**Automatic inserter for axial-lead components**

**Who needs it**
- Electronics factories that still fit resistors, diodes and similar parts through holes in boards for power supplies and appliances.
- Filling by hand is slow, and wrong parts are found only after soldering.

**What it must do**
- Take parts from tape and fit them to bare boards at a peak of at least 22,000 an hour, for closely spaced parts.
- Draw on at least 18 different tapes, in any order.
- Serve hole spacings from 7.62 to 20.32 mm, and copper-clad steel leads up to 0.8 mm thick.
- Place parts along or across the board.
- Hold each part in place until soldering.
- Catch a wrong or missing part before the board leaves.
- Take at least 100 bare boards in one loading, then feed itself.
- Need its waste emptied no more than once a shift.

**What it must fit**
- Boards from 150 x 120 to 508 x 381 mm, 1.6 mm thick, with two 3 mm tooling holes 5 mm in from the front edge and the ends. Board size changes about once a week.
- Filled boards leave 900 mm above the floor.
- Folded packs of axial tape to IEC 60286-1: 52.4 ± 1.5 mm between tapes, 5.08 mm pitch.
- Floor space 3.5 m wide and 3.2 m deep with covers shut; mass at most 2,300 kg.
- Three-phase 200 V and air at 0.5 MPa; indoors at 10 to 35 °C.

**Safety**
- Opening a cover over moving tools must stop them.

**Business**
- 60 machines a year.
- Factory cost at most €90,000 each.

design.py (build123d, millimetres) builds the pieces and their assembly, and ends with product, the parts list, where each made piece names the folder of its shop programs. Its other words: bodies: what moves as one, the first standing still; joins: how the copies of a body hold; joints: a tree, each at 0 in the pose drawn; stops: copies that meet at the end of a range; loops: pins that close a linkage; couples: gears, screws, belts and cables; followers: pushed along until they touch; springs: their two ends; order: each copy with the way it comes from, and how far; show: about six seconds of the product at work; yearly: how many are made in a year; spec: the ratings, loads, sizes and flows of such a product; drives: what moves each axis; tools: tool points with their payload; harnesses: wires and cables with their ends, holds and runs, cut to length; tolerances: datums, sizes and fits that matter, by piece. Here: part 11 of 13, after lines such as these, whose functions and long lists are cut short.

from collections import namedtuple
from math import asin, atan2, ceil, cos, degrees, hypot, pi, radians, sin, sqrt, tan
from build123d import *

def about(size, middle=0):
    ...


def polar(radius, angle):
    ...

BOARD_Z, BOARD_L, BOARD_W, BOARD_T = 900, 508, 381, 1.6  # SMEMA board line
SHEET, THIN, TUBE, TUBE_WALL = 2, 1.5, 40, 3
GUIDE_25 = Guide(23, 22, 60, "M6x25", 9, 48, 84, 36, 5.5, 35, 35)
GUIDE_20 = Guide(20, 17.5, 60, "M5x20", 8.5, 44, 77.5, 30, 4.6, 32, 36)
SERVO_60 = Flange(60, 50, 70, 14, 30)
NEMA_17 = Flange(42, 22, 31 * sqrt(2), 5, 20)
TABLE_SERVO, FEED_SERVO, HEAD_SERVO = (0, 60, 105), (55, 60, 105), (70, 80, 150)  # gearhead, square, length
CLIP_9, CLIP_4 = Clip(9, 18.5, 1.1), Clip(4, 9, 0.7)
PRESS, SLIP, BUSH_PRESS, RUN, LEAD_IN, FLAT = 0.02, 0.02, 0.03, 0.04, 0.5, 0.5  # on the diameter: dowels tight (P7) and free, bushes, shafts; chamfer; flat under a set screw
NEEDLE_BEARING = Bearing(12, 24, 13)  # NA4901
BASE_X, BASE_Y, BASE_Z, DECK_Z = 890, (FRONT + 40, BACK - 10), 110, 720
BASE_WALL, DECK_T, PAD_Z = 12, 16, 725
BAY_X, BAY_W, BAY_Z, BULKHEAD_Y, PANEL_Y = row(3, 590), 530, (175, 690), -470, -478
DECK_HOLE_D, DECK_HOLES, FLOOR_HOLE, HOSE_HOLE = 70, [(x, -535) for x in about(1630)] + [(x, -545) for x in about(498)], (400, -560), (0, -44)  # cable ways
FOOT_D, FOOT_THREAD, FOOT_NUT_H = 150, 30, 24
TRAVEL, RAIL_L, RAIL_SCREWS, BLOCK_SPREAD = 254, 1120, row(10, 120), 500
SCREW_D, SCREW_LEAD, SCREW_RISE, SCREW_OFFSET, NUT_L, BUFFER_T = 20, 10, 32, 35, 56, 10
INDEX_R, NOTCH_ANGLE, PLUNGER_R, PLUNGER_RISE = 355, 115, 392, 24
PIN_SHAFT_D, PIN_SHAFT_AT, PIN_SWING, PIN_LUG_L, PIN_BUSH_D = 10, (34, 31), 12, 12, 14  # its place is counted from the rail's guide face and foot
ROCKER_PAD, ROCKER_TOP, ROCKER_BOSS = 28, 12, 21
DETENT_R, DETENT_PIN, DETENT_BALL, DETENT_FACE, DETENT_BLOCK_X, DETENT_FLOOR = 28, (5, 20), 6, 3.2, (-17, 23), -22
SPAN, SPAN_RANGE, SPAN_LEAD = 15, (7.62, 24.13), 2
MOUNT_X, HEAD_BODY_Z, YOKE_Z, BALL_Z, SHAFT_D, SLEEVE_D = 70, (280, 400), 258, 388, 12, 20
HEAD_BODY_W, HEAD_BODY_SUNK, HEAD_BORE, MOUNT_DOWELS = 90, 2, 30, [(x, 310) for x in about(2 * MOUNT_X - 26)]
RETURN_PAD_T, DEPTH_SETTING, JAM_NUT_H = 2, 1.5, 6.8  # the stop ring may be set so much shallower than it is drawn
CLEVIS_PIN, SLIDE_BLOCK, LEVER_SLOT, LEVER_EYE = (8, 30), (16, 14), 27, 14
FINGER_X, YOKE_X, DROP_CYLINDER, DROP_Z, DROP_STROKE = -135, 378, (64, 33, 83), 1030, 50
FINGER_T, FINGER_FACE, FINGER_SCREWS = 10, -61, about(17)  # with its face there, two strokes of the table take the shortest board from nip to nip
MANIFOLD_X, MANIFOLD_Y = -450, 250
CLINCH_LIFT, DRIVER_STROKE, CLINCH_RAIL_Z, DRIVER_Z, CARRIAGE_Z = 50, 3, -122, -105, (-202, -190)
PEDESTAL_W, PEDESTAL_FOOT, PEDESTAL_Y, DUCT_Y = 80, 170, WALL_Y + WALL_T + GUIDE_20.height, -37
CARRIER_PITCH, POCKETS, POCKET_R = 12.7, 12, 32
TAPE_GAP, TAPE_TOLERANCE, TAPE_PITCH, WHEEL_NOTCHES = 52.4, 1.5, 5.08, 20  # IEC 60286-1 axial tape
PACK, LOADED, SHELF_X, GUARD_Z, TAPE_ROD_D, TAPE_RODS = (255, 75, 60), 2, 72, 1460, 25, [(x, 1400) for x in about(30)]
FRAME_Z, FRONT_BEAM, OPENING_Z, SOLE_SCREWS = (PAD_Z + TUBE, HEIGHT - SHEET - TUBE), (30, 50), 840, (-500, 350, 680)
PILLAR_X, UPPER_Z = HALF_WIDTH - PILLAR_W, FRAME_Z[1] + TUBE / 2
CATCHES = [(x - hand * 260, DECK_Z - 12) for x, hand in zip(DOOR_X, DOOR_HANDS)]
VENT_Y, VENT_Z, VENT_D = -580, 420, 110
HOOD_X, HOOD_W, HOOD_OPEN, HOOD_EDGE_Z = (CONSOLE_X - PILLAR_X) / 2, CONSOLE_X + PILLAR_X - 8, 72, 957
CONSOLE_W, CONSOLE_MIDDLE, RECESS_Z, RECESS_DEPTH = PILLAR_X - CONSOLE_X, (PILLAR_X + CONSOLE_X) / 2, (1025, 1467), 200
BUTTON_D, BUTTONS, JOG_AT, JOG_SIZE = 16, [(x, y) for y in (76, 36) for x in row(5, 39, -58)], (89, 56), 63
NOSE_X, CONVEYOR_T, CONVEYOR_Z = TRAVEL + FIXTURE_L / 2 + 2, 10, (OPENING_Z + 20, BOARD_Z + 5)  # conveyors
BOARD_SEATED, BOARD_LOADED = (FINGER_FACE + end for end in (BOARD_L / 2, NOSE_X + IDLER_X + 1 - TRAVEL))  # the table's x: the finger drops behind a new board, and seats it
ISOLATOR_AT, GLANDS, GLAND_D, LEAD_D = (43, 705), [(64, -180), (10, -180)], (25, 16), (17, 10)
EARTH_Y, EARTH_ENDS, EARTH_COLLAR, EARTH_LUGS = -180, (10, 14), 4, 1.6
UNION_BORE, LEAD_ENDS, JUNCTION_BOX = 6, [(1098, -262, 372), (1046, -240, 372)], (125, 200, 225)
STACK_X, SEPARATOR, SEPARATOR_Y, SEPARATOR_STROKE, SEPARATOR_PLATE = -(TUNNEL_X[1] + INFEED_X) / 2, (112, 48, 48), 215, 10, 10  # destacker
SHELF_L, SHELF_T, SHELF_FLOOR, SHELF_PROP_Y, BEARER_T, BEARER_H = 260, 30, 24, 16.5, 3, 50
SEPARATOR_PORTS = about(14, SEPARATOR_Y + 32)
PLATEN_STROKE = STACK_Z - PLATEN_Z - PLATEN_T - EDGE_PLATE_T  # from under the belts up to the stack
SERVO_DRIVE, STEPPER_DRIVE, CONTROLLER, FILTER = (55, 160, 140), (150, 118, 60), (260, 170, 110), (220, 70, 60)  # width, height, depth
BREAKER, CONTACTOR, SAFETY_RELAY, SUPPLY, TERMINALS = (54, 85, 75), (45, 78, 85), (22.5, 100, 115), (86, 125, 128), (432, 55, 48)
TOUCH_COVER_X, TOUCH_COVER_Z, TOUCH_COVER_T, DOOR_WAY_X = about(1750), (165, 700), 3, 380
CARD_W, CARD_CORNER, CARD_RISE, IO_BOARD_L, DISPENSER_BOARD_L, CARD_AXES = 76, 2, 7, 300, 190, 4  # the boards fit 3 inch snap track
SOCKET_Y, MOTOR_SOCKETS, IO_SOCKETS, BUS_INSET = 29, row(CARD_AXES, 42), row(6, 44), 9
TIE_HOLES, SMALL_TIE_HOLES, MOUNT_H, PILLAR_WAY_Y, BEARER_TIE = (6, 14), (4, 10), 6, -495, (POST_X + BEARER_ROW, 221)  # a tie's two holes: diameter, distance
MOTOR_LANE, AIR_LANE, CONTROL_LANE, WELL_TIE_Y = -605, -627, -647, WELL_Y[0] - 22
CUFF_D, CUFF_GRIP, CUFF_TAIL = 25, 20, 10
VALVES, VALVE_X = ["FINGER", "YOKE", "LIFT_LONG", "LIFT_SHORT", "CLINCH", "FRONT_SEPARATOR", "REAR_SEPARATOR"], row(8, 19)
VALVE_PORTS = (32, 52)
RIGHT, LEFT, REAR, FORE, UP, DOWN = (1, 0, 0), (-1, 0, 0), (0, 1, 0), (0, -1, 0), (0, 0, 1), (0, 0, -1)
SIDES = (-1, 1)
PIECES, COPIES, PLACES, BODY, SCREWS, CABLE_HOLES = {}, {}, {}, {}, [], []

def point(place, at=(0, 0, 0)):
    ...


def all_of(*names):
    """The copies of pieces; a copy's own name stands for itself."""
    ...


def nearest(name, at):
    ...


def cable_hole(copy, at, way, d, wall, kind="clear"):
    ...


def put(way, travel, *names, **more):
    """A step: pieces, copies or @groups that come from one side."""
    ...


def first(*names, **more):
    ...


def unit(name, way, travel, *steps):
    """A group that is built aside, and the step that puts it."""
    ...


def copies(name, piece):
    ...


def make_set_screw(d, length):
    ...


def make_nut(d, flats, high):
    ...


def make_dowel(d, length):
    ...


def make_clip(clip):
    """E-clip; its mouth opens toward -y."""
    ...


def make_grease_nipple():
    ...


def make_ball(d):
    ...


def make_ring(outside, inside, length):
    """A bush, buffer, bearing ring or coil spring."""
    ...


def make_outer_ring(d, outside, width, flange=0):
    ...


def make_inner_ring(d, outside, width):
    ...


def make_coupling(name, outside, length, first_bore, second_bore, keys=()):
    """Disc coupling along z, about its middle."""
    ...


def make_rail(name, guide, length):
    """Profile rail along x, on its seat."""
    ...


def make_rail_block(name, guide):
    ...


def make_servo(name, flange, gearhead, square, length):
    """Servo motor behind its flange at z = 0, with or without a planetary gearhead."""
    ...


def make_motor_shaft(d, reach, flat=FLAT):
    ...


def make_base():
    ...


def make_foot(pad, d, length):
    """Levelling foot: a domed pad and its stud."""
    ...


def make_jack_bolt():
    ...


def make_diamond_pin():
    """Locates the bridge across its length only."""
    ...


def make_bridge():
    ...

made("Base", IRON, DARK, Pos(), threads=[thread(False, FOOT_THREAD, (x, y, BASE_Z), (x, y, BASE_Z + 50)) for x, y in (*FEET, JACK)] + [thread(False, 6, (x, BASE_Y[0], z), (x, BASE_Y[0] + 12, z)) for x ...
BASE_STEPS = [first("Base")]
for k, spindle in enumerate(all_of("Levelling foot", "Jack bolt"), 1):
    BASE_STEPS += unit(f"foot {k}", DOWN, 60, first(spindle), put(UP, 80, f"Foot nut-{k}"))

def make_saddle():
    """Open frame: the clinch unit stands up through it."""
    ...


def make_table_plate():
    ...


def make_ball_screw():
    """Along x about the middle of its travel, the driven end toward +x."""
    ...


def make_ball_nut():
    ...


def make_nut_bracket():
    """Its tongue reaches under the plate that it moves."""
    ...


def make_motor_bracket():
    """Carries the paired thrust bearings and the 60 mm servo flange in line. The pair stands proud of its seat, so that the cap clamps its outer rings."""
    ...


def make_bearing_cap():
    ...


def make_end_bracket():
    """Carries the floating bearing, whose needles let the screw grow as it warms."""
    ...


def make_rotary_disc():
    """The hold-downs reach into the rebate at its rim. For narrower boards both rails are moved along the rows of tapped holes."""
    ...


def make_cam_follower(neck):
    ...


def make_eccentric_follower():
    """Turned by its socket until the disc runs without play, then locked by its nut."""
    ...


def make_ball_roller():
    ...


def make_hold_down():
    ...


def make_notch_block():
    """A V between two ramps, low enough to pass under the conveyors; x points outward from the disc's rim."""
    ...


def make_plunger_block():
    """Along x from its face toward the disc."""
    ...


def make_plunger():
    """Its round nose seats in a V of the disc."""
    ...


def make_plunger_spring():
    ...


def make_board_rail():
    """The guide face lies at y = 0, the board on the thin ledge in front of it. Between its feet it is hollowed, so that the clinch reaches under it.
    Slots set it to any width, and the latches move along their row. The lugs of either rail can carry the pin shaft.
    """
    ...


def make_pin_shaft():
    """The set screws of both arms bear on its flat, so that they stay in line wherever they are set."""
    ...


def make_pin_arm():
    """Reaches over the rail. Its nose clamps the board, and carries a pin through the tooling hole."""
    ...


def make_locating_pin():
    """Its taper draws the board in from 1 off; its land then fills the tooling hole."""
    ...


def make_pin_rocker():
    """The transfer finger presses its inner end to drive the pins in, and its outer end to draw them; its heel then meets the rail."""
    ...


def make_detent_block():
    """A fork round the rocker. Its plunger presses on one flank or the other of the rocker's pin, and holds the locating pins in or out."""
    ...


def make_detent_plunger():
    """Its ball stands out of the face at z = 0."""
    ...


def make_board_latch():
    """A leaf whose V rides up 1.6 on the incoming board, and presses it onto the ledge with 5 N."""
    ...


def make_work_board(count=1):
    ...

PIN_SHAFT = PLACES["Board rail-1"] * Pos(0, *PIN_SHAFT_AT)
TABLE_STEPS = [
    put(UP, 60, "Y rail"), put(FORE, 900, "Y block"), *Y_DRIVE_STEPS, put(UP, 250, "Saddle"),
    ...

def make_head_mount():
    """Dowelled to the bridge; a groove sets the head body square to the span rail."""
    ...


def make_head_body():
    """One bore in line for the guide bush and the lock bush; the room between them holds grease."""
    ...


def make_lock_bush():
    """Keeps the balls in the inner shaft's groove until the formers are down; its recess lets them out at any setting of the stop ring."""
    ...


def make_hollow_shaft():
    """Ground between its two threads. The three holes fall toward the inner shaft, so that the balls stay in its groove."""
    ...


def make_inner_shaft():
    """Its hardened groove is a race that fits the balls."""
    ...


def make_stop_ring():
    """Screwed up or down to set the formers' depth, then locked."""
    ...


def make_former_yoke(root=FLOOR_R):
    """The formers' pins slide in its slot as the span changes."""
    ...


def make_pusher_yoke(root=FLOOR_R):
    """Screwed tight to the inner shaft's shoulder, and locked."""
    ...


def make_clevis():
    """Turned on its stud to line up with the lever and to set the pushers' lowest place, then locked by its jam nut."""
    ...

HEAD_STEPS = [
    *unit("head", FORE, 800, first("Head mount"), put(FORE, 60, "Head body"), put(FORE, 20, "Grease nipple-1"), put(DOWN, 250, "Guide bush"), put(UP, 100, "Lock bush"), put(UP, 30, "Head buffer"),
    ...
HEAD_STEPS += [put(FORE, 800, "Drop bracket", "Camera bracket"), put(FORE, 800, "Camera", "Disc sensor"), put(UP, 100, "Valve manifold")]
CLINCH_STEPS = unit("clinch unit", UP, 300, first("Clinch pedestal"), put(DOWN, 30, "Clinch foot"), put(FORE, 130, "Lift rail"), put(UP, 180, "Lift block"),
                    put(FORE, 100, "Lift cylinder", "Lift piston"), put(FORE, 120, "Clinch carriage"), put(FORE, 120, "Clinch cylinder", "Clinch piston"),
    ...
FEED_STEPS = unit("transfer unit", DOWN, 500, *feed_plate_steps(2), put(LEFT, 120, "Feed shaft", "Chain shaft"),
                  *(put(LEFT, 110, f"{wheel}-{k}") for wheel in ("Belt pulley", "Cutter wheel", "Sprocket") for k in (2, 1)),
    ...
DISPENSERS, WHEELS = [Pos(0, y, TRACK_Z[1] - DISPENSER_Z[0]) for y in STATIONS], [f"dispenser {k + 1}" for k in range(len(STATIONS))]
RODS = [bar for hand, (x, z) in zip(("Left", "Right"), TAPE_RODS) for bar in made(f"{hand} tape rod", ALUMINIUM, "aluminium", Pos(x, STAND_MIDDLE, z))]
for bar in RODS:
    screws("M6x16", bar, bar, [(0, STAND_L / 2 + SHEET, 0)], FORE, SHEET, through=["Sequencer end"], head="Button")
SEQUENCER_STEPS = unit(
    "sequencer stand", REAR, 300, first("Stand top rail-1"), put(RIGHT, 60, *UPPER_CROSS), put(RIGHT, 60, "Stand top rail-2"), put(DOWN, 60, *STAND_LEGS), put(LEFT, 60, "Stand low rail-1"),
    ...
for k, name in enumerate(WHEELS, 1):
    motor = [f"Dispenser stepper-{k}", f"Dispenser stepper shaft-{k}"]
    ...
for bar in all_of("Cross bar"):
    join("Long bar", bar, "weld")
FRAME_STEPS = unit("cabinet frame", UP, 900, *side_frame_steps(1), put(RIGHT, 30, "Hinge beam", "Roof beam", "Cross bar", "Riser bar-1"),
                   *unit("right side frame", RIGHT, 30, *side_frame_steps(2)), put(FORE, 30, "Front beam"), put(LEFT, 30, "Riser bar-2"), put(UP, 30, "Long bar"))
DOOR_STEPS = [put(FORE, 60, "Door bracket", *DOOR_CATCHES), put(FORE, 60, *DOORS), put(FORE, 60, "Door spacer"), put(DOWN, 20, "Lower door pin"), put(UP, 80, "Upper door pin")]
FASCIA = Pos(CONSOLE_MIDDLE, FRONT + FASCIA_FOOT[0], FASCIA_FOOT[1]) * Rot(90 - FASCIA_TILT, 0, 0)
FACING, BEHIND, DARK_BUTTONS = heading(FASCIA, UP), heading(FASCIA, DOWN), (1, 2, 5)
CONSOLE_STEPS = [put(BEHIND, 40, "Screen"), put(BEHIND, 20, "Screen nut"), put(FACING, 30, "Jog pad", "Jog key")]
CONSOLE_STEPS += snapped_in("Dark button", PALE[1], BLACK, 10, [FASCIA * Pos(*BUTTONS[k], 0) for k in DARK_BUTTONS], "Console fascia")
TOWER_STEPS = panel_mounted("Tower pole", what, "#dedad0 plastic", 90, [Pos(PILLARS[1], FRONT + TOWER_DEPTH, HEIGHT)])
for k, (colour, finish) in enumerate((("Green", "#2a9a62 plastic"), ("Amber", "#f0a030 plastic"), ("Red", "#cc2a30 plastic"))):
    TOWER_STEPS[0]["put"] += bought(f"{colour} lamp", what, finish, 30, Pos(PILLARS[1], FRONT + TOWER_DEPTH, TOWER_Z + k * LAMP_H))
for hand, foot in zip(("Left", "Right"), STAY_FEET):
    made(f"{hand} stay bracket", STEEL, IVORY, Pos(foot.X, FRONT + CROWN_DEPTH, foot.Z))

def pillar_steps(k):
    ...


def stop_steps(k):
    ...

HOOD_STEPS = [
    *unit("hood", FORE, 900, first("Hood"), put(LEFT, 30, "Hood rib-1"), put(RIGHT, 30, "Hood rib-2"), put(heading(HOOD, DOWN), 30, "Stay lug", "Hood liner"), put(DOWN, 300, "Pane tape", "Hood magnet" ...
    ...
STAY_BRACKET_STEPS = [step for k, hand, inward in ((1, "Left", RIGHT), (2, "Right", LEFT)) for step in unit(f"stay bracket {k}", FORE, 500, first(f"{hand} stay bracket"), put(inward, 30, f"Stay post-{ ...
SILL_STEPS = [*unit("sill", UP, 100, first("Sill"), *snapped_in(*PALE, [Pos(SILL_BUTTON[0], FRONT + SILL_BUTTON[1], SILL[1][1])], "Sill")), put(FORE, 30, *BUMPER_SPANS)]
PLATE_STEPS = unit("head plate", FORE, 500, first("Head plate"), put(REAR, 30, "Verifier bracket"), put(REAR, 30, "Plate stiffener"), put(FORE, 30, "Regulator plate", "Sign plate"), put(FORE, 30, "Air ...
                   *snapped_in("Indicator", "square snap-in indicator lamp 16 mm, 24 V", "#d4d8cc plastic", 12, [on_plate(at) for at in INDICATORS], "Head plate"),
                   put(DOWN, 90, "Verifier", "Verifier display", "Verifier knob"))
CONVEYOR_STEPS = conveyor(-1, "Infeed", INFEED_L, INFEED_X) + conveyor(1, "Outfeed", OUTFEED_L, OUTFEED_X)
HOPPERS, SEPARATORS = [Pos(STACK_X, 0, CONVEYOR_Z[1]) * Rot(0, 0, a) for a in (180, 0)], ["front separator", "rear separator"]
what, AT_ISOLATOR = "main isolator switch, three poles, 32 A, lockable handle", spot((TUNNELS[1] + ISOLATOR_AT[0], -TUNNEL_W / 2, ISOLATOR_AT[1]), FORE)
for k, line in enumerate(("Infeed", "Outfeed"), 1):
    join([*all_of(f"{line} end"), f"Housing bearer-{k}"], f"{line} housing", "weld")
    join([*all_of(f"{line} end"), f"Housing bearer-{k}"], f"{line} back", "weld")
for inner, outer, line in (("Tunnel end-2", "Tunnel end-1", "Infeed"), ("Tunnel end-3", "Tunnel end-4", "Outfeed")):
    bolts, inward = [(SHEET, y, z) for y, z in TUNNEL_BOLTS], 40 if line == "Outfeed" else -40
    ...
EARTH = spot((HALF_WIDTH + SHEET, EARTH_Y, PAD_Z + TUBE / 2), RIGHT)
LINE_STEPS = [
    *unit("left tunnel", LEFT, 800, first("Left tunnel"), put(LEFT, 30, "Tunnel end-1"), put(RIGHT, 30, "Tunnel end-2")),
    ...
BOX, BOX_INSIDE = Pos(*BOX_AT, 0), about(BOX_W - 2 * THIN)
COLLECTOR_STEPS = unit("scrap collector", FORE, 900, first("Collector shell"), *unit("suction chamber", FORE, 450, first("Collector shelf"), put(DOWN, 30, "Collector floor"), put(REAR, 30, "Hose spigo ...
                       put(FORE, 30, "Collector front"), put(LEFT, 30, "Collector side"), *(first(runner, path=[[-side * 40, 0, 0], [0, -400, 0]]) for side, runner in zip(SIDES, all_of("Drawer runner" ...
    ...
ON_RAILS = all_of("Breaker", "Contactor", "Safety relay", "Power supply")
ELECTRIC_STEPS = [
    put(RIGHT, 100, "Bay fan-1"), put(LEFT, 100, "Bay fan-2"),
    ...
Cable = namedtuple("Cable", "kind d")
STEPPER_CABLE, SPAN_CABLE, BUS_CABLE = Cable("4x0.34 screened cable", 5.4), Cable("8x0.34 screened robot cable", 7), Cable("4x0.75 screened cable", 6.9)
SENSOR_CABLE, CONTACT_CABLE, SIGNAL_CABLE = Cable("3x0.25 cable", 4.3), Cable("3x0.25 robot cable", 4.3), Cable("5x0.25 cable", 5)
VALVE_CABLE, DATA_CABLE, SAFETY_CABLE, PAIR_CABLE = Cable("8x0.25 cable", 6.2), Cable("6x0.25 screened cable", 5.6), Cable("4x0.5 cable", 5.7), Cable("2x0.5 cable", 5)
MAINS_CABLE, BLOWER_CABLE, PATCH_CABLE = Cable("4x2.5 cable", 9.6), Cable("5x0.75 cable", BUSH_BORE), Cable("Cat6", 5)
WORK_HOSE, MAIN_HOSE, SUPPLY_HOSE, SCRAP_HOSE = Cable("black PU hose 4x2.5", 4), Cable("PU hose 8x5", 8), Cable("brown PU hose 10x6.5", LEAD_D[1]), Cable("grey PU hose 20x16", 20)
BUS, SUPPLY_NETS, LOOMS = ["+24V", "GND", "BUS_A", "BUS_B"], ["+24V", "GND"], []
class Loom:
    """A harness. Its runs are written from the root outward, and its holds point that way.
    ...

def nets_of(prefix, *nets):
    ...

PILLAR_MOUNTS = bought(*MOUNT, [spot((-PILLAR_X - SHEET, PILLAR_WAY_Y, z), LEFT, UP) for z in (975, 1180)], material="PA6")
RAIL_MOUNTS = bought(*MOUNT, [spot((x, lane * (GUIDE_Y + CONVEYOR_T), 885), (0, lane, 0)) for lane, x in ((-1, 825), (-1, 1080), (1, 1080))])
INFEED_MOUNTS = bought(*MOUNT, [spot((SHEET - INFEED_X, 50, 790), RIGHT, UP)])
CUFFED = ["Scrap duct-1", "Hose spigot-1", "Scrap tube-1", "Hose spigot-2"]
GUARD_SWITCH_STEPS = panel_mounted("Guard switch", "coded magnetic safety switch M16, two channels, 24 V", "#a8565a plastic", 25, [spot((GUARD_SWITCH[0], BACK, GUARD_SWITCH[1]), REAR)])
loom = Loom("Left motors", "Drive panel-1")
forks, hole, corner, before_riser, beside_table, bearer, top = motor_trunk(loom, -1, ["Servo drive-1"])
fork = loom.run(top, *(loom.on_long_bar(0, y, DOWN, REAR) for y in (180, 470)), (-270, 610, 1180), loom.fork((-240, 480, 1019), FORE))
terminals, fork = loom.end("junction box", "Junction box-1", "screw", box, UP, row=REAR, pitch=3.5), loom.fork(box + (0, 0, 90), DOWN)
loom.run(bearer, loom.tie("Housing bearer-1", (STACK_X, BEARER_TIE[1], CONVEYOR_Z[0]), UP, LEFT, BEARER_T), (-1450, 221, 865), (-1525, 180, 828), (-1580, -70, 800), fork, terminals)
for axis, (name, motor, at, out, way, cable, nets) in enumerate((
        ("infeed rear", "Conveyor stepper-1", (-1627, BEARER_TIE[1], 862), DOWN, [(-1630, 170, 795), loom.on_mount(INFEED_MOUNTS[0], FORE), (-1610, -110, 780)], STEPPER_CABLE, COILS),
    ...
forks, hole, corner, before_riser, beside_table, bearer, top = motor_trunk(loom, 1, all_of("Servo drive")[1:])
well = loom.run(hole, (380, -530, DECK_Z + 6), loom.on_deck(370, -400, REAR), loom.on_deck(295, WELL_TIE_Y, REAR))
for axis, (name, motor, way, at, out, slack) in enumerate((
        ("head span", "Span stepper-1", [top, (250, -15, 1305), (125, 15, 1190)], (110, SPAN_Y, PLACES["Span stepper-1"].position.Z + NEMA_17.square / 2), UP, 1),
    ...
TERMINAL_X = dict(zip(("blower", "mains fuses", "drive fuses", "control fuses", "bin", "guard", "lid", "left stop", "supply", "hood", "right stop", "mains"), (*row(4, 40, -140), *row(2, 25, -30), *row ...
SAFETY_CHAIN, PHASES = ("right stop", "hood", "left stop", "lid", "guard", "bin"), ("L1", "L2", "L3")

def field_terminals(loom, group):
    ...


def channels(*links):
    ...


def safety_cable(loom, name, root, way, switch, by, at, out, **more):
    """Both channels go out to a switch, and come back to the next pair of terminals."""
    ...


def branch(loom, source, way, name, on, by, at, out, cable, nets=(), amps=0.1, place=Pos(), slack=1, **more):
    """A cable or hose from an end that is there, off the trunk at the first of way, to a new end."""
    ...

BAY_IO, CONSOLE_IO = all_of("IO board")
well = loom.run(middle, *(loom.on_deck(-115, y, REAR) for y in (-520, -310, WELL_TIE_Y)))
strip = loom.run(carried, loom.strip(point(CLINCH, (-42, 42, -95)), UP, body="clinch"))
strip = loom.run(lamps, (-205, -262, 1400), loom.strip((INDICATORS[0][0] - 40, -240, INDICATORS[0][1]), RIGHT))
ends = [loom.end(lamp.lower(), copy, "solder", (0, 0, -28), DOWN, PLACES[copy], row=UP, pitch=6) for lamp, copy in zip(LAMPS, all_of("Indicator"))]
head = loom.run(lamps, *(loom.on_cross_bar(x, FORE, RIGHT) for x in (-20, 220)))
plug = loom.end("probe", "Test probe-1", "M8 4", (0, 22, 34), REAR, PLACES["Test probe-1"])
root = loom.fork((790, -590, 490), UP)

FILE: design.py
safety_cable(loom, "hood", root, [fork, (520, -410, 1170), (468, -455, 1168)], "Hood switch-1", "lead", (-15, 18, 0), REAR)
loom.run(field_terminals(loom, "supply"), root)
branch(loom, "supply terminals", [fork], "screen supply", "Screen-1", "pluggable 5.08 2", (-10, -60, -28), DOWN, PAIR_CABLE, ["SCREEN_24", "SCREEN_0"], 0.5, PLACES["Screen-1"])
branch(loom, "supply terminals", [fork], "reset key", nearest("Pale button", point(FASCIA, (*BUTTONS[-1], 0))), "solder", (*BUTTONS[-1], -28), DOWN, PAIR_CABLE, ["RELEASED_2", "RELEASED_3"], 0.05, FASCIA)

# ---- Console
loom = Loom("Console keys")
KEYS = [f"KEY_{k + 1}" for k in range(len(BUTTONS) - 1)] + nets_of("jog", "LEFT", "RIGHT", "FORE", "REAR")
plugs = [loom.io_plug(f"keys {k + 1}", CONSOLE_IO, 6 + k, *KEYS[8 * k:8 * k + 8]) for k in range(2)]
root, forks = loom.fork((540, -471, 1190), DOWN), [loom.fork(point(FASCIA, (x + 10, JOG_AT[1], -60)), RIGHT) for x, y in BUTTONS[:5]]
for plug in plugs:
    loom.run(plug, (540, -471, loom.stations[plug][0].Z), root, dressed=True)
loom.run(root, (540, -471, 1180), (540, -520, 1150), (505, -545, 1140), point(FASCIA, (505 - CONSOLE_MIDDLE, JOG_AT[1], -60)), *forks, dressed=True)
ends = []
for k, (x, y) in enumerate(BUTTONS[:-1]):
    button = nearest("Dark button" if k in DARK_BUTTONS else "Pale button", point(FASCIA, (x, y, 0)))
    ends.append(loom.end(f"key {k + 1}", button, "solder", (x, y, -28), DOWN, FASCIA, row=RIGHT, pitch=6))
    loom.run(forks[k % 5], point(FASCIA, (x + 18, y, -60)), point(FASCIA, (x, y, -48)), ends[k], dressed=True)
    loom.wires("0.25", "blue", 0.01, [KEYS[k]], plugs[k // 8], ends[k])
jog = loom.run(forks[4], point(FASCIA, (*JOG_AT, -60)), loom.end("jog pad", "Jog pad-1", "lead", (*JOG_AT, 0), DOWN, FASCIA), dressed=True)
loom.wires("0.25", "blue", 0.01, KEYS[len(ends):] + ["+24V"], plugs[1], jog)
loom.wires("0.25", "red", 0.03, ["+24V"], plugs[0], *ends[:5], *ends[:4:-1])
loom = Loom("Tower")
plug = loom.io_plug("tower outputs", CONSOLE_IO, 8, "GREEN", "AMBER", "RED")
way = [plug, *(loom.tie("Right cheek-1", (PILLAR_X, PILLAR_WAY_Y, z), LEFT, UP, SHEET) for z in (1340, 1440)), (812, -440, 1505)]
branch(loom, plug, way, "tower", "Tower pole-1", "lead", (0, 0, -20), DOWN, SIGNAL_CABLE, ["+24V", "GREEN", "AMBER", "RED"], place=PLACES["Tower pole-1"])
loom = Loom("Beam receiver")
plug = loom.io_plug("beam input", CONSOLE_IO, 4, "BEAM_CLEAR")
branch(loom, plug, [plug, (545, -445, 1370), (490, -425, 1200), (476, -480, 1075)], "receiver", "Beam sensor-2", "lead", (4, -15, 0), FORE, SENSOR_CABLE, [*SUPPLY_NETS, "BEAM_CLEAR"], place=PLACES["Beam sensor-2"])
loom = Loom("Loader socket")
plug = loom.end("screen", "Screen-1", "USB-A", (100, -80, -28), DOWN, PLACES["Screen-1"])
branch(loom, plug, [plug, (760, -495, 1170), (774, -470, 1085)], "socket", "Data socket-1", "lead", (0, 0, -28), DOWN, Cable("USB cable", 4), place=PLACES["Data socket-1"])

# ---- Sequencer: each board drives four dispensers, and hands the bus on
for k, board in enumerate(all_of("Dispenser board")):
    for axis, x in enumerate(MOTOR_SOCKETS, 1):
        station, nets = CARD_AXES * (k + 1) + 1 - axis, [f"{net}_{axis}" for net in ("B2", "B1", "A1", "A2")] + ["+5V", f"INDEX_{axis}", "GND"]
        loom, motor = Loom(f"Dispenser {station}"), f"Dispenser stepper-{station}"
        loom.run(loom.socket("board", board, 3 + axis, (x, SOCKET_Y), 9.8, nets), loom.end("motor", motor, "lead", PLACES[motor].position + (-45, 0, -NEMA_17.square / 2), DOWN))
        loom.wires("0.25", "black", 1.7, nets[:4], "board", "motor")
        loom.wires("0.25", "blue", 0.02, nets[4:], "board", "motor")
    if k:
        loom = Loom(f"Bus link {k}")
        loom.run(loom.bus_plug("in", f"Dispenser board-{k}", 1), loom.bus_plug("out", board, 2), cover="twisted")
        loom.wires("0.75", "red", 3.5, BUS[:2], "in", "out")
        loom.wires("0.25", "white", 0.05, BUS[2:], "in", "out")

# ---- Bays: the controller's first bus, and the motion network from drive to drive
loom = Loom("Bay bus")
loom.run(loom.end("controller", "Controller-1", "M12 4", (-50, -CONTROLLER[1] / 4, CONTROLLER[2]), UP, PLACES["Controller-1"]), (-715, -680, 430), (-730, -600, 335), loom.bus_plug("board", BAY_IO, 1))
loom.cable(BUS_CABLE, "controller", "board", BUS, 1.5)
NODES = [("Controller-1", CONTROLLER, None, (50, CONTROLLER[1] / 4)), *((drive, SERVO_DRIVE, (0, 55), (0, 25)) for drive in all_of("Servo drive")),
         *((drive, STEPPER_DRIVE, (25, -30), (-25, -30)) for drive in all_of("Stepper drive")[::-1])]
for k, ((a, a_size, _, out), (b, b_size, into, _)) in enumerate(zip(NODES, NODES[1:])):
    loom = Loom(f"Network {k + 1}")
    way = [(-540, -660, 570), (-380, -595, 455), (-290, -600, 452), (-200, -690, 530)] if a_size is CONTROLLER else []
    if (a_size, b_size) == (SERVO_DRIVE, STEPPER_DRIVE):
        way = [(148, -692, 570), (176, -660, 572), (176, -530, 565), loom.on_panel("Drive", 176, 515, DOWN), (174, -550, 435), (165, -575, 350), (138, -612, 295)]
    plug = loom.end("out", a, "RJ45", (*out, a_size[2]), UP, PLACES[a])
    branch(loom, plug, [plug, *way], "in", b, "RJ45", (*into, b_size[2]), UP, PATCH_CABLE, place=PLACES[b])


# ---- Mains: lead, isolator and feed to the power bay
def isolator_ends(loom, side):
    """The isolator's lower or upper terminals, and a ring on the earth stud."""
    return (loom.end("isolator", "Isolator-1", "ferrule", (0, side * 15, -70), DOWN, AT_ISOLATOR, row=RIGHT, pitch=12),
            loom.end("earth", "Earth stud-1", "ring M5", point(EARTH, (0, 0, EARTH_COLLAR)), (0, 0, side), row=RIGHT))


loom = Loom("Mains", "Isolator-1")
gland = PLACES["Mains gland-1"].position
supply, entry = loom.end("works supply", None, "open", LEAD_ENDS[0], (-0.15, 0.4, 1)), loom.strip(gland + (0, 0, 28), UP)
loom.run(supply, loom.hold("gland", gland + (0, 0, 5), UP, by="Mains gland-1"), entry, slack=0)
loom.cable(Cable("4x2.5 rubber cable", LEAD_D[0]), supply, entry, [*nets_of("line", *PHASES), "PE"], 10)
line, earth = isolator_ends(loom, -1)
loom.run(entry, (1069, -180, 690), (1048, -185, 690), line, dressed=True)
loom.run(entry, (1069, -180, 670), (1050, -140, 670), (914, -180, 670), (909, -180, 710), earth, dressed=True)
loom.wires("2.5", "black", 10, nets_of("line", *PHASES), entry, line)
loom.wires("2.5", "", 0, ["PE"], entry, earth)
loom = Loom("Mains feed", "Clinch foot-1")
load, bond = isolator_ends(loom, 1)
start, terminals = loom.strip((1048, -175, 785), UP), field_terminals(loom, "mains")
loom.run(load, (1048, -175, 720), start, dressed=True)
loom.run(bond, (909, -180, 775), (950, -140, 760), (1048, -150, 755), (1048, -175, 768), start, dressed=True)
loom.run(start, (985, -212, 862), loom.tie("Conveyor bearer-2", (BEARER_TIE[0], -BEARER_TIE[1], CONVEYOR_Z[0]), UP, LEFT, CONVEYOR_Z[0] - OPENING_Z), (765, -285, 845), (795, -460, 790), (797, -525, DECK_Z),
         loom.on_panel("Power", 792, 640, DOWN), (800, -520, 565), (805, -615, 465), terminals)
loom.wires("2.5", "black", 10, PHASES, load, start)
loom.wires("2.5", "", 0, ["PE"], bond, start)
loom.cable(MAINS_CABLE, start, terminals, [*PHASES, "PE"], 10)

# ---- Panel wires, in the ducts
loom = Loom("Panels", "Power panel-1")
WIRE_Y, TOP_WAY, SIDE_WAY = PANEL_Y - SHEET - 30, 670, 355


def panel_way(start, duct, z, along, *terminals):
    """A level way from a hold, with a drop to each (name, copy, x, z, pitch); gives its last fork."""
    forks = {}
    for name, copy, x, face, pitch in terminals:
        end = loom.end(name, copy, "ferrule", (x, WIRE_Y, face), UP if face < z else DOWN, row=RIGHT, pitch=pitch)
        if name != terminals[-1][0] and x not in forks:
            forks[x] = loom.fork((x - 13 * along[0], WIRE_Y, z), along)
        loom.run([*forks.values()][-1], (x, WIRE_Y, z), end, dressed=True)
    loom.run(*start, [*forks.values()][0], dressed=True)
    return loom.run(*forks.values(), **({"in": duct} if duct else {"dressed": True}))


def side_of(name, copy, size, side, pitch=6, x=0):
    at = PLACES[copy].position
    return name, copy, round(at.X + x), at.Z + side * size[1] / 2, pitch


RAIL_UNITS = list(zip(("breaker", "first contactor", "second contactor", "blower contactor", "relay", "supply"), ON_RAILS, (BREAKER, *[CONTACTOR] * 3, SAFETY_RELAY, SUPPLY), (18, 7, 7, 8, 3, 8)))
DUCT_Z = [PLACES[duct].position.Z for duct in all_of("Wire duct")]
upper, lower = loom.fork((SIDE_WAY, WIRE_Y, DUCT_Z[2] - 20), UP), loom.fork((SIDE_WAY, WIRE_Y, DUCT_Z[1] + 20), DOWN)
loom.run(upper, lower, dressed=True)
beside_rail = loom.run(upper, (SIDE_WAY, WIRE_Y, 500), loom.on_panel("Power", SIDE_WAY + 3, 545, UP), dressed=True)
panel_way([beside_rail, (SIDE_WAY + 3, -490, 620), (SIDE_WAY + 3, WIRE_Y, TOP_WAY)], None, TOP_WAY, RIGHT, *(side_of(f"{name} in", copy, size, 1, pitch) for name, copy, size, pitch in RAIL_UNITS))
DOOR_ENDS, DOOR_WAY_Y, DOOR_TIE_Y = ("drive door", "power door"), BASE_Y[0] - 12, -585
under_deck = loom.tie("Base-1", (DOOR_WAY_X, DOOR_TIE_Y, DECK_Z - DECK_T), DOWN, FORE)
for x in about(TIE_HOLES[1], DOOR_WAY_X):
    cable_hole("Base-1", (x, DOOR_TIE_Y, DECK_Z), DOWN, TIE_HOLES[0], DECK_T)
fork = loom.run(beside_rail, (SIDE_WAY + 3, -490, 580), (DOOR_WAY_X, -545, 625), (DOOR_WAY_X, -545, 700), under_deck, (DOOR_WAY_X, -625, 700), (DOOR_WAY_X, -670, TOP_WAY),
                (DOOR_WAY_X, DOOR_WAY_Y, TOP_WAY), loom.fork((SIDE_WAY + 3, DOOR_WAY_Y, TOP_WAY), LEFT), dressed=True)
for name, switch, (x, z) in zip(DOOR_ENDS, all_of("Door switch"), CATCHES[1:]):
    loom.run(fork, (x, DOOR_WAY_Y, TOP_WAY), loom.end(name, switch, "lead", (x, DOOR_WAY_Y, z - 6), DOWN), dressed=True)
last_terminal = panel_way([upper, (SIDE_WAY, WIRE_Y, DUCT_Z[2])], "Wire duct-3", DUCT_Z[2], RIGHT,
          *sorted([side_of(f"{name} out", copy, size, -1, pitch) for name, copy, size, pitch in RAIL_UNITS] + [side_of(name, "Terminal strip-1", TERMINALS, 1, 6.2, x) for name, x in TERMINAL_X.items()], key=lambda end: end[2]))
panel_way([lower, (SIDE_WAY, WIRE_Y, DUCT_Z[3])], "Wire duct-4", DUCT_Z[3], RIGHT, side_of("filter out", "Mains filter-1", FILTER, 1, 10, -80), side_of("filter in", "Mains filter-1", FILTER, 1, 10, 80))
DRIVES_ON_PANEL = [side_of(copy.lower(), copy, size, side, 5) for name, size, side in (("Servo drive", SERVO_DRIVE, -1), ("Stepper drive", STEPPER_DRIVE, 1)) for copy in all_of(name)]
through_wall = [[(x + dx, y, DUCT_Z[1]) for dx, y in ((55, WIRE_Y), (25, -550), (-25, -550), (-55, WIRE_Y))] for x in about(BAY_X[2])]
fork = panel_way([lower, (SIDE_WAY, WIRE_Y, DUCT_Z[1]), *through_wall[1][1:]], "Wire duct-2", DUCT_Z[1], LEFT, *sorted(DRIVES_ON_PANEL, key=lambda end: -end[2]))
fork = loom.run(fork, *through_wall[0], loom.fork((-520, WIRE_Y, DUCT_Z[0]), LEFT), dressed=True)
loom.run(fork, (-550, WIRE_Y, DUCT_Z[0]), loom.end("controller", "Controller-1", "ferrule", (100, -CONTROLLER[1] / 2, 30), FORE, PLACES["Controller-1"], row=RIGHT, pitch=5), dressed=True)
for side, fan, way in zip(SIDES, all_of("Bay fan"), ([fork, (-830, WIRE_Y, DUCT_Z[0])], [last_terminal, (830, WIRE_Y, DUCT_Z[2])])):
    loom.run(*way, (side * 863, -495, VENT_Z), loom.end(fan.lower(), fan, "lead", (side * 863, VENT_Y + 60, VENT_Z), REAR), dressed=True)
    loom.wires("0.75", "blue", 0.2, ["FAN_24", "FAN_0"], "drive fuses", fan.lower())
SERVO_ENDS, STEPPER_ENDS = ([copy.lower() for copy in all_of(name)[::-1]] for name in ("Servo drive", "Stepper drive"))
GUARD_LOOP = ("relay in", *SAFETY_CHAIN, *DOOR_ENDS, "relay in")
MIRROR_LOOP = ("relay in", "second contactor in", "first contactor in", "supply", "relay in")  # the key resets the relay only when both contactors have dropped
for mm2, colour, amps, nets, *ends in (
        ("2.5", "black", 10, PHASES, "mains", "breaker in"), ("2.5", "black", 10, nets_of("fused", *PHASES), "breaker out", "filter in"), ("2.5", "", 0, ["PE"], "mains", "filter in"),
        ("2.5", "black", 10, nets_of("clean", *PHASES), "filter out", "first contactor in"), ("2.5", "black", 7, nets_of("first", *PHASES), "first contactor out", "second contactor out"),
        ("2.5", "black", 7, nets_of("servo", *PHASES), "second contactor in", *SERVO_ENDS), ("2.5", "", 0, ["PE"], "filter out", *SERVO_ENDS),
        ("2.5", "black", 5, nets_of("clean", *PHASES[:2]), "filter out", "mains fuses"), ("0.75", "black", 5, nets_of("aux", *PHASES[:2]), "mains fuses", "blower contactor in", "supply in"),
        ("1.5", "", 0, ["PE"], "mains fuses", "supply in"), ("0.75", "black", 2.5, nets_of("blower", *PHASES[:2]), "blower contactor out", "blower"),
        ("4", "blue", 16, SUPPLY_NETS, "supply out", "supply"), ("1.5", "blue", 7.5, ["DRIVE_24", "DRIVE_0"], "drive fuses", *STEPPER_ENDS),
        ("1.5", "blue", 1.5, ["DRIVE_24", "DRIVE_0"], STEPPER_ENDS[-1], *SERVO_ENDS[::-1]), ("0.75", "orange", 0.1, ["SAFE_24"], "first contactor out", *STEPPER_ENDS, *SERVO_ENDS[::-1]),
        ("1.5", "blue", 7.5, ["CONTROL_24", "CONTROL_0"], "control fuses", "controller"), ("0.75", "blue", 0.8, ["AUX_24", "AUX_0"], "control fuses", "relay in"),
        ("0.75", "blue", 0.6, ["AUX_0"], "relay in", "blower contactor in", "second contactor in", "first contactor in"),
        ("0.75", "blue", 0.5, ["SAFE_24"], "control fuses", "relay out", "second contactor out", "first contactor out"),
        ("0.75", "blue", 0.01, ["GUARDS_SHUT"], "relay out", "controller"), ("0.75", "blue", 0.01, ["KEY_24", "SUCTION_KEY"], "blower", "controller"),
        ("0.75", "blue", 0.2, ["SUCTION"], "controller", "blower contactor out"), ("0.75", "blue", 3.5, ["DRIVE_24"], "drive fuses", "first contactor in"),
        ("0.75", "blue", 3.5, ["FIRST_24"], "first contactor out", "second contactor out"), ("0.75", "blue", 3.5, ["DISPENSER_24"], "second contactor in", "drive fuses"),
        *(("0.75", "orange", 0.05, [f"RELEASED_{k}"], a, b) for k, (a, b) in enumerate(zip(MIRROR_LOOP, MIRROR_LOOP[1:]))),
        *(("0.75", "orange", 0.05, channels(link), a, b) for link, (a, b) in enumerate(zip(GUARD_LOOP, GUARD_LOOP[1:])))):
    loom.wires(mm2, colour, amps, nets, *ends)

# ---- Air: to the regulator, on to the manifold, and from its valves to the cylinders
union, BEHIND_BAR = PLACES["Air union-1"], (0, 2, -1)
loom = Loom("Air lead")
start = loom.end("works air", None, "open", LEAD_ENDS[1], (-0.15, 0.4, 1))
branch(loom, start, [start], "union", "Air union-1", "fitting", (0, 0, -10), DOWN, SUPPLY_HOSE, place=union)
loom = Loom("Air supply", "Isolator-1")
start = loom.end("union", "Air union-1", "fitting", (0, 0, 20), UP, union, held_off=True)
way = [start, (1015, -215, 790), (980, -230, 875), (915, -232, 888), (845, -234, 895), *loom.on_riser(1, REAR, UP), *(loom.on_cross_bar(x, BEHIND_BAR, LEFT) for x in (660, 480)), (350, -205, 1400)]
branch(loom, start, way, "regulator", "Air regulator-1", "fitting", (5, 0, -18), DOWN, SUPPLY_HOSE, place=PLACES["Air regulator-1"])
loom = Loom("Air", "Clinch foot-1")
manifold = PLACES["Valve manifold-1"]
root = loom.fork((MANIFOLD_X + 20, 90, 1372), FORE)
bar = loom.run(root, loom.on_long_bar(0, -110, LEFT, FORE))
head = loom.run(bar, (-280, -200, 1322), loom.on_cross_bar(-160, BEHIND_BAR, RIGHT), loom.on_cross_bar(80, BEHIND_BAR, RIGHT))
yoke = loom.run(head, (170, -240, 1322), loom.on_cross_bar(260, BEHIND_BAR, RIGHT), (350, -190, 1315), loom.fork((YOKE_X, -20, 1190), DOWN))
finger = loom.run(bar, (-285, -165, 1295), loom.fork((FINGER_X, -20, 1190), DOWN))
foot = loom.run(bar, *(loom.on_cross_bar(x, BEHIND_BAR, LEFT) for x in (-460, -650)), *loom.on_riser(-1, REAR, DOWN))
hopper = loom.run(foot, (-785, -228, 905), loom.tie("Conveyor bearer-1", (-BEARER_TIE[0], -BEARER_TIE[1], CONVEYOR_Z[0]), UP, LEFT, CONVEYOR_Z[0] - OPENING_Z), loom.fork((-1130, -BEARER_TIE[1], 870), LEFT))
FLANGE_TIES = [loom.tie("Housing bearer-1", (STACK_X + 50, y, CONVEYOR_Z[0] - 18), RIGHT, REAR, BEARER_T, SMALL_TIE_HOLES) for y in (-130, 190)]
front_shelf, rear_shelf = (loom.tie(nearest("Hopper shelf", at), at, UP, LEFT, SHELF_T, SMALL_TIE_HOLES) for at in (Vector(STACK_X + 115, side * sum(SEPARATOR_PORTS) / 2, CONVEYOR_Z[1] + SHELF_T) for side in SIDES))
loom.run(hopper, (-1195, -230, 950), front_shelf)
loom.run(hopper, (-1270, -215, 845), *FLANGE_TIES, (-1282, 240, 843), (-1215, 245, 893), rear_shelf)
well = loom.run(foot, (-790, -250, 830), loom.on_deck(-762, -410, FORE), (-745, -575, DECK_Z + 7), loom.on_deck(-560, AIR_LANE, RIGHT), loom.on_deck(-250, AIR_LANE, RIGHT), *(loom.on_deck(-148, y, REAR) for y in (-520, -310, WELL_TIE_Y)))
loom.run(loom.end("inlet", "Valve manifold-1", "fitting", (VALVE_X[0], -38, 42), FORE, manifold), root)
branch(loom, "inlet", [head, (160, -222, 1378), (250, -205, 1425)], "regulator", "Air regulator-1", "fitting", (-6, 0, -18), DOWN, MAIN_HOSE, place=PLACES["Air regulator-1"])
PORTS = {"FINGER": [([finger], "Drop cylinder-1", (FINGER_X + x, 0, DROP_Z + DROP_CYLINDER[2]), UP) for x in about(40)],
         "YOKE": [([yoke], "Drop cylinder-2", (YOKE_X + x, 0, DROP_Z + DROP_CYLINDER[2]), UP) for x in about(40)],
         "LIFT_LONG": [([well, (-147, -50, 718), (-135, -15, 660)], "Lift cylinder-1", (-22.5, -10, 530), LEFT)],  # its second port is plugged
         "LIFT_SHORT": [([well, (-147, -50, 718), (-135, -15, 660)], "Lift cylinder-1", (-22.5, -10, z), LEFT) for z in (575, 625)],  # the rod side returns both strokes
         "CLINCH": [([well, (-135, -40, 712)], "Clinch cylinder-1", (-26, y, z), LEFT) for y, z in ((-12, 669), (-18, 682))],
         "FRONT_SEPARATOR": [([front_shelf], "Separator cylinder-1", (STACK_X + SEPARATOR[0] / 2, -y, CONVEYOR_Z[1] + SHELF_T + 9), RIGHT) for y in SEPARATOR_PORTS],
         "REAR_SEPARATOR": [([rear_shelf], "Separator cylinder-2", (STACK_X + SEPARATOR[0] / 2, y, CONVEYOR_Z[1] + SHELF_T + 9), RIGHT) for y in SEPARATOR_PORTS]}
for valve, x in zip(VALVES, VALVE_X[1:]):
    for port, z, (way, cylinder, at, out) in zip("ab", VALVE_PORTS, PORTS[valve]):
        name = f"{valve} {port}".lower().replace("_", " ")
        loom.run(loom.end(f"valve {name}", "Valve manifold-1", "fitting", (x, -38, z), FORE, manifold), root)
        branch(loom, f"valve {name}", way, name, cylinder, "fitting", at, out, WORK_HOSE)

# ---- Scrap collector: its hoses and its lead pass under the base
for name, after, k, way in (("Scrap hose", "Clinch foot-1", 1, [(0, DUCT_Y - 4, 400), (-250, 0, 40), (-900, 120, 15), (-1170, 150, 110)]),
                            ("Chute hose", "Scrap tube-1", 3, [(0, 700, 400), (-200, 560, 60), (-900, 340, 15), (-1220, 230, 100)])):
    loom, near, far = Loom(name, after), f"Hose cuff-{k}", f"Hose cuff-{k + 1}"
    start = loom.end("duct", CUFFED[k - 1], "fitting", (0, 0, CUFF_TAIL), UP, PLACES[near], drawn=near)
    branch(loom, start, [start, *way], "collector", CUFFED[k], "fitting", (0, 0, CUFF_TAIL), UP, SCRAP_HOSE, place=PLACES[far], slack=20, drawn=far)
loom = Loom("Collector", "Clinch foot-1")
terminals, bush = field_terminals(loom, "blower"), PLACES["Lead bush-1"].position
strip = loom.run(terminals, (405, -585, 355), (*FLOOR_HOLE, BASE_Z + 10), (345, FLOOR_HOLE[1], 65), *(loom.tie("Base-1", (x, FLOOR_HOLE[1], BASE_Z), DOWN, LEFT, BASE_WALL) for x in (200, -200, -600)),
                 (-860, -400, 20), (-1060, 0, 20), (-1170, 50, 230), loom.hold("bush", bush - (0, 2, 0), FORE, by="Lead bush-1"), loom.strip(bush - (0, 70, 0), FORE))
loom.cable(BLOWER_CABLE, terminals, strip, [*nets_of("blower", *PHASES[:2], "PE"), "KEY_24", "SUCTION_KEY"], 2.5)
loom.run(strip, bush - (0, 90, 0), point(BOX, (100, 0, 420)), loom.end("blower", "Blower-1", "lead", (55, 0, 420), RIGHT, BOX), dressed=True)
loom.run(strip, bush - (0, 85, 0), point(BOX, (100, 20, 490)), point(BOX, (0, 0, 490)), loom.end("key", "Pale button-9", "solder", (0, 0, -28), DOWN, PLACES["Pale button-9"]), dressed=True)
loom.wires("0.75", "black", 2.5, nets_of("blower", *PHASES[:2], "PE"), strip, "blower")
loom.wires("0.75", "blue", 0.01, ["KEY_24", "SUCTION_KEY"], strip, "key")

# ================================================================ The whole machine
COVER_STEPS = [
    *unit("left side", LEFT, 150, *pillar_steps(1), *stop_steps(1), put(RIGHT, 30, "Beam sensor-1", "Lamp switch"), first(*PILLAR_MOUNTS, path=[[-10, 0, 0], [0, 100, 0]])),
    *unit("right side", RIGHT, 500, *pillar_steps(2), put(LEFT, 30, "Console crown", "Console apron"), *unit("fascia", LEFT, 350, first("Console fascia"), put(FACING, 20, "Screen stud")), put(LEFT, 30, "Console cheek"),
          *stop_steps(2), *CONSOLE_STEPS, *TOWER_STEPS, put(LEFT, 30, "Beam sensor-2", "Hood switch"), *(first(name, path=[[20, 0, 0], [0, 150, 0]]) for name in ("IO track-2", "IO board-2")))]
STEPS = [
    *BASE_STEPS, *ELECTRIC_STEPS, *CLINCH_STEPS, put(UP, 20, "Deck grommet"), put(DOWN, 650, "Hose cuff-1"), *TABLE_STEPS, put(UP, 200, "Energy chain"), put(UP, 100, "Chain arm"),
    put(UP, 60, "Dowel 12x50", "Diamond pin"), *unit("bridge", UP, 400, first("Bridge"), *FEED_STEPS, put(REAR, 30, "Scrap tube"), put(DOWN, 30, "Hose cuff-3")), *HEAD_STEPS,
    put(UP, 200, "Table guard"), *FRAME_STEPS, *CONVEYOR_STEPS, put(FORE, 10, *RAIL_MOUNTS[:2]), put(REAR, 10, *RAIL_MOUNTS[2:]), put(REAR, 30, "Lower back"),
    *unit("upper back", REAR, 30, first("Upper back"), put(FORE, 30, "Sound mat"), put(REAR, 30, "Back bush"), *GUARD_SWITCH_STEPS), *SEQUENCER_STEPS, first("Cover switch-2", path=[[0, 0, 30], [-300, 0, 0]]),
    put(LEFT, 400, "Pack shelf-1", "Sequencer side-1"), put(RIGHT, 400, "Pack shelf-2", "Sequencer side-2"), put(REAR, 30, "Sequencer end"), put(UP, 400, *RODS),
    *unit("tape bin", REAR, 1300, first("Tape bin"), put(UP, 320, "Guard magnet-3")),
    *(first(*all_of("Tape pack")[k::2], path=[[0, 0, 26], [side * 300, 0, 0]]) for k, side in enumerate(SIDES)),
    *unit("sequencer guard", UP, 700, first("Sequencer guard"), put(DOWN, 350, "Guard magnet-1")),
    *PLATE_STEPS, *STAY_BRACKET_STEPS, *SILL_STEPS, put(FORE, 60, "Touch cover"), *DOOR_STEPS, put(LEFT, 800, "Skirt-1"), put(RIGHT, 600, "Skirt-2"), *COVER_STEPS, put(UP, 300, "Roof"), *HOOD_STEPS, *LINE_STEPS,
    first(*INFEED_MOUNTS, path=[[3, 0, 0], [0, 0, 620]]), put(UP, 80, "Cover switch-1"), *unit("infeed lid", UP, 170, first("Infeed lid"), put(DOWN, 170, "Guard magnet-2")),
    *COLLECTOR_STEPS, *unit("collector back", REAR, 300, first("Collector back"), put(REAR, 30, "Lead bush")), put(REAR, 30, "Hose cuff-2", "Hose cuff-4")]


def copies_in(step, steps):
    groups = {"@" + group["group"]: group["steps"] for group in steps if "group" in group}
    return [copy for name in step.get("put", ()) for copy in ([c for inner in groups[name] for c in copies_in(inner, groups[name])] if name in groups else [name])]


STEP_OF = {copy: k for k, step in enumerate(STEPS) for copy in copies_in(step, STEPS)}


def under_yoke(turn):
    """The table's place while the yoke holds a roller and the disc has turned so far."""
    x, y = polar(INDEX_R, turn - 45)
    return {"x axis": round(YOKE_X - x, 2), "y axis": round(-y, 2), "disc": turn}


def pins_to(angle):
    """The finger comes down on the raised end of the rocker, and tips it over."""
    pad = ROCKER_PAD if angle else -ROCKER_PAD
    height = lambda swing: PIN_SHAFT.position.Z + ROCKER_TOP / cos(radians(swing)) - (pad - FINGER_T / 2) * tan(radians(swing))
    drop = lambda swing: round(BOARD_Z - 1 + DROP_STROKE - height(swing) - 0.05, 2)
    return [{"move": {"x axis": FINGER_FACE - 4, "y axis": pad - PIN_SHAFT.position.Y}, "seconds": 0.6}, {"move": {"finger": drop(PIN_SWING - angle)}, "seconds": 0.2},
            {"move": {"finger": drop(angle), "pins": angle}, "seconds": 0.15}, {"move": {"finger": 0}, "seconds": 0.2}]


def cycle(k, x, y, span):
    """One part: table, span and feed move; the head comes down; the arms clinch; all go back."""
    half, wheels = (span - SPAN) / 2, {name: k * 360 / WHEEL_NOTCHES for name in WHEELS[:LOADED]}
    return [{"move": {"x axis": x, "y axis": y, "head span": half, "clinch span": half, "feed": k * 360 / POCKETS, **wheels}, "seconds": 0.4},
            {"move": {"insertion": 360 * k - 180, "clinch lift": CLINCH_LIFT}, "seconds": 0.3}, {"move": {"clinch driver": DRIVER_STROKE}, "seconds": 0.1},
            {"move": {"insertion": 360 * k, "clinch lift": CLINCH_LIFT - 10, "clinch driver": 0}, "seconds": 0.3}]


SHOW = [*pins_to(PIN_SWING), {"move": {"x axis": -TRAVEL, "y axis": 0, "infeed front": 540, "infeed rear": 540, "stack lift": PLATEN_STROKE}, "seconds": 0.7},
        {"move": {"x axis": BOARD_LOADED}, "seconds": 0.7}, {"move": {"finger": DROP_STROKE}, "seconds": 0.2}, {"move": {"x axis": BOARD_SEATED}, "seconds": 0.2}, {"move": {"finger": 0}, "seconds": 0.2},
        *pins_to(0), {"move": {"x axis": TRAVEL, "y axis": 0, "outfeed front": 540, "outfeed rear": 540, **dict.fromkeys(SEPARATORS, SEPARATOR_STROKE)}, "seconds": 0.5},
        *cycle(1, -120, 110, 24), *cycle(2, 20, -20, 10), {"move": {"clinch lift": 0}, "seconds": 0.15},
        {"move": under_yoke(0), "seconds": 0.7}, {"move": {"yoke": DROP_STROKE}, "seconds": 0.25},
        *({"move": under_yoke(turn), "seconds": 0.04, "steady": True} for turn in range(3, 91, 3)), {"move": {"yoke": 0}, "seconds": 0.25},
        {"move": {"x axis": 0, "y axis": 0, "hood": HOOD_OPEN}, "seconds": 0.9}, *cycle(3, 60, 40, SPAN)]


if __name__ == "__main__":
    assembly = Compound(children=[
        *copies("Base", make_base()),  # Base
        *copies("Levelling foot", make_foot(FOOT_D, FOOT_THREAD, BASE_Z + 45)),  # Levelling foot
        *copies("Jack bolt", make_jack_bolt()),  # Jack bolt
        *copies("Foot nut", make_nut(FOOT_THREAD, 46, FOOT_NUT_H)),  # Foot nut
        *copies("Bridge", make_bridge()),  # Bridge
        *copies("Dowel 12x50", make_dowel(12, 50)),  # Dowel 12x50
        *copies("Diamond pin", make_diamond_pin()),  # Diamond pin
        *copies("Y rail", make_rail("Y rail", GUIDE_25, RAIL_L)),  # Y rail
        *copies("Y block", make_rail_block("Y block", GUIDE_25)),  # Y block
        *copies("Saddle", make_saddle()),  # Saddle
        *copies("X rail", make_rail("X rail", GUIDE_20, RAIL_L)),  # X rail
        *copies("X block", make_rail_block("X block", GUIDE_20)),  # X block
        *copies("Table plate", make_table_plate()),  # Table plate
        *copies("Motor bracket", make_motor_bracket()),  # Motor bracket
        *copies("Bearing cap", make_bearing_cap()),  # Bearing cap
        *copies("End bracket", make_end_bracket()),  # End bracket
        *copies("Nut bracket", make_nut_bracket()),  # Nut bracket
        *copies("Ball screw", make_ball_screw()),  # Ball screw
        *copies("Ball nut", make_ball_nut()),  # Ball nut
        *copies("Bearing nut", make_ring(17, 12, 12)),  # Bearing nut
        *copies("Travel buffer", make_ring(30, 22, BUFFER_T)),  # Travel buffer
        *copies("Table servo", make_servo("Table servo", SERVO_60, *TABLE_SERVO)),  # Table servo
        *copies("Table servo shaft", make_motor_shaft(SERVO_60.shaft, SERVO_60.reach)),  # Table servo shaft
        *copies("Table coupling", make_coupling("Table coupling", 30, 38, 10, 14)),  # Table coupling
        *copies("Thrust bearing outer ring", make_outer_ring(12, 28, 8)),  # Thrust bearing outer ring
        *copies("Thrust bearing inner ring", make_inner_ring(12, 28, 8)),  # Thrust bearing inner ring
        *copies("Floating bearing outer ring", make_outer_ring(*NEEDLE_BEARING)),  # Floating bearing outer ring
        *copies("Floating bearing inner ring", make_inner_ring(*NEEDLE_BEARING)),  # Floating bearing inner ring
        *copies("Clip 9", make_clip(CLIP_9)),  # Clip 9
        *copies("Ball roller", make_ball_roller()),  # Ball roller
        *copies("Edge bearing", make_cam_follower(3)),  # Edge bearing
        *copies("Eccentric bearing", make_eccentric_follower()),  # Eccentric bearing
        *copies("Eccentric nut", make_nut(6, 10, 5.2)),  # Eccentric nut
        *copies("Hold down", make_hold_down()),  # Hold down
        *copies("Rotary disc", make_rotary_disc()),  # Rotary disc
        *copies("Index roller", make_cam_follower(15)),  # Index roller
        *copies("Notch block", make_notch_block()),  # Notch block
        *copies("Plunger block", make_plunger_block()),  # Plunger block
        *copies("Plunger", make_plunger()),  # Plunger
        *copies("Plunger spring", make_plunger_spring()),  # Plunger spring
        *copies("Plunger plug", make_set_screw(12, 6)),  # Plunger plug
        *copies("Board rail", make_board_rail()),  # Board rail
        *copies("Pin shaft", make_pin_shaft()),  # Pin shaft
        *copies("Pin arm", make_pin_arm()),  # Pin arm
        *copies("Pin rocker", make_pin_rocker()),  # Pin rocker
        *copies("Detent block", make_detent_block()),  # Detent block
        *copies("Detent plunger", make_detent_plunger()),  # Detent plunger
        *copies("Detent ball", make_ball(DETENT_BALL)),  # Detent ball
        *copies("Locating pin", make_locating_pin()),  # Locating pin
        *copies("Board latch", make_board_latch()),  # Board latch
        *copies("Work board", make_work_board()),  # Work board
        *copies("Head mount", make_head_mount()),  # Head mount
        *copies("Head body", make_head_body()),  # Head body
        *copies("Dowel 8x40", make_dowel(8, 40)),  # Dowel 8x40
        *copies("Grease nipple", make_grease_nipple()),  # Grease nipple
        *copies("Guide bush", make_ring(HEAD_BORE + BUSH_PRESS, SLEEVE_D, 30)),  # Guide bush
        *copies("Lock bush", make_lock_bush()),  # Lock bush
        *copies("Head buffer", make_ring(40, 22, 4)),  # Head buffer
        *copies("Hollow shaft", make_hollow_shaft()),  # Hollow shaft
        *copies("Inner shaft", make_inner_shaft()),  # Inner shaft
        *copies("Coupling ball", make_ball(6)),  # Coupling ball
        *copies("Stop ring", make_stop_ring()),  # Stop ring
        *copies("Former yoke", make_former_yoke()),  # Former yoke
        *copies("Pusher yoke", make_pusher_yoke()),  # Pusher yoke
        *copies("Clevis", make_clevis()),  # Clevis
        *copies("Clevis pin", make_dowel(*CLEVIS_PIN)),  # Clevis pin
        *copies("Jam nut", make_nut(8, 13, JAM_NUT_H)),  # Jam nut
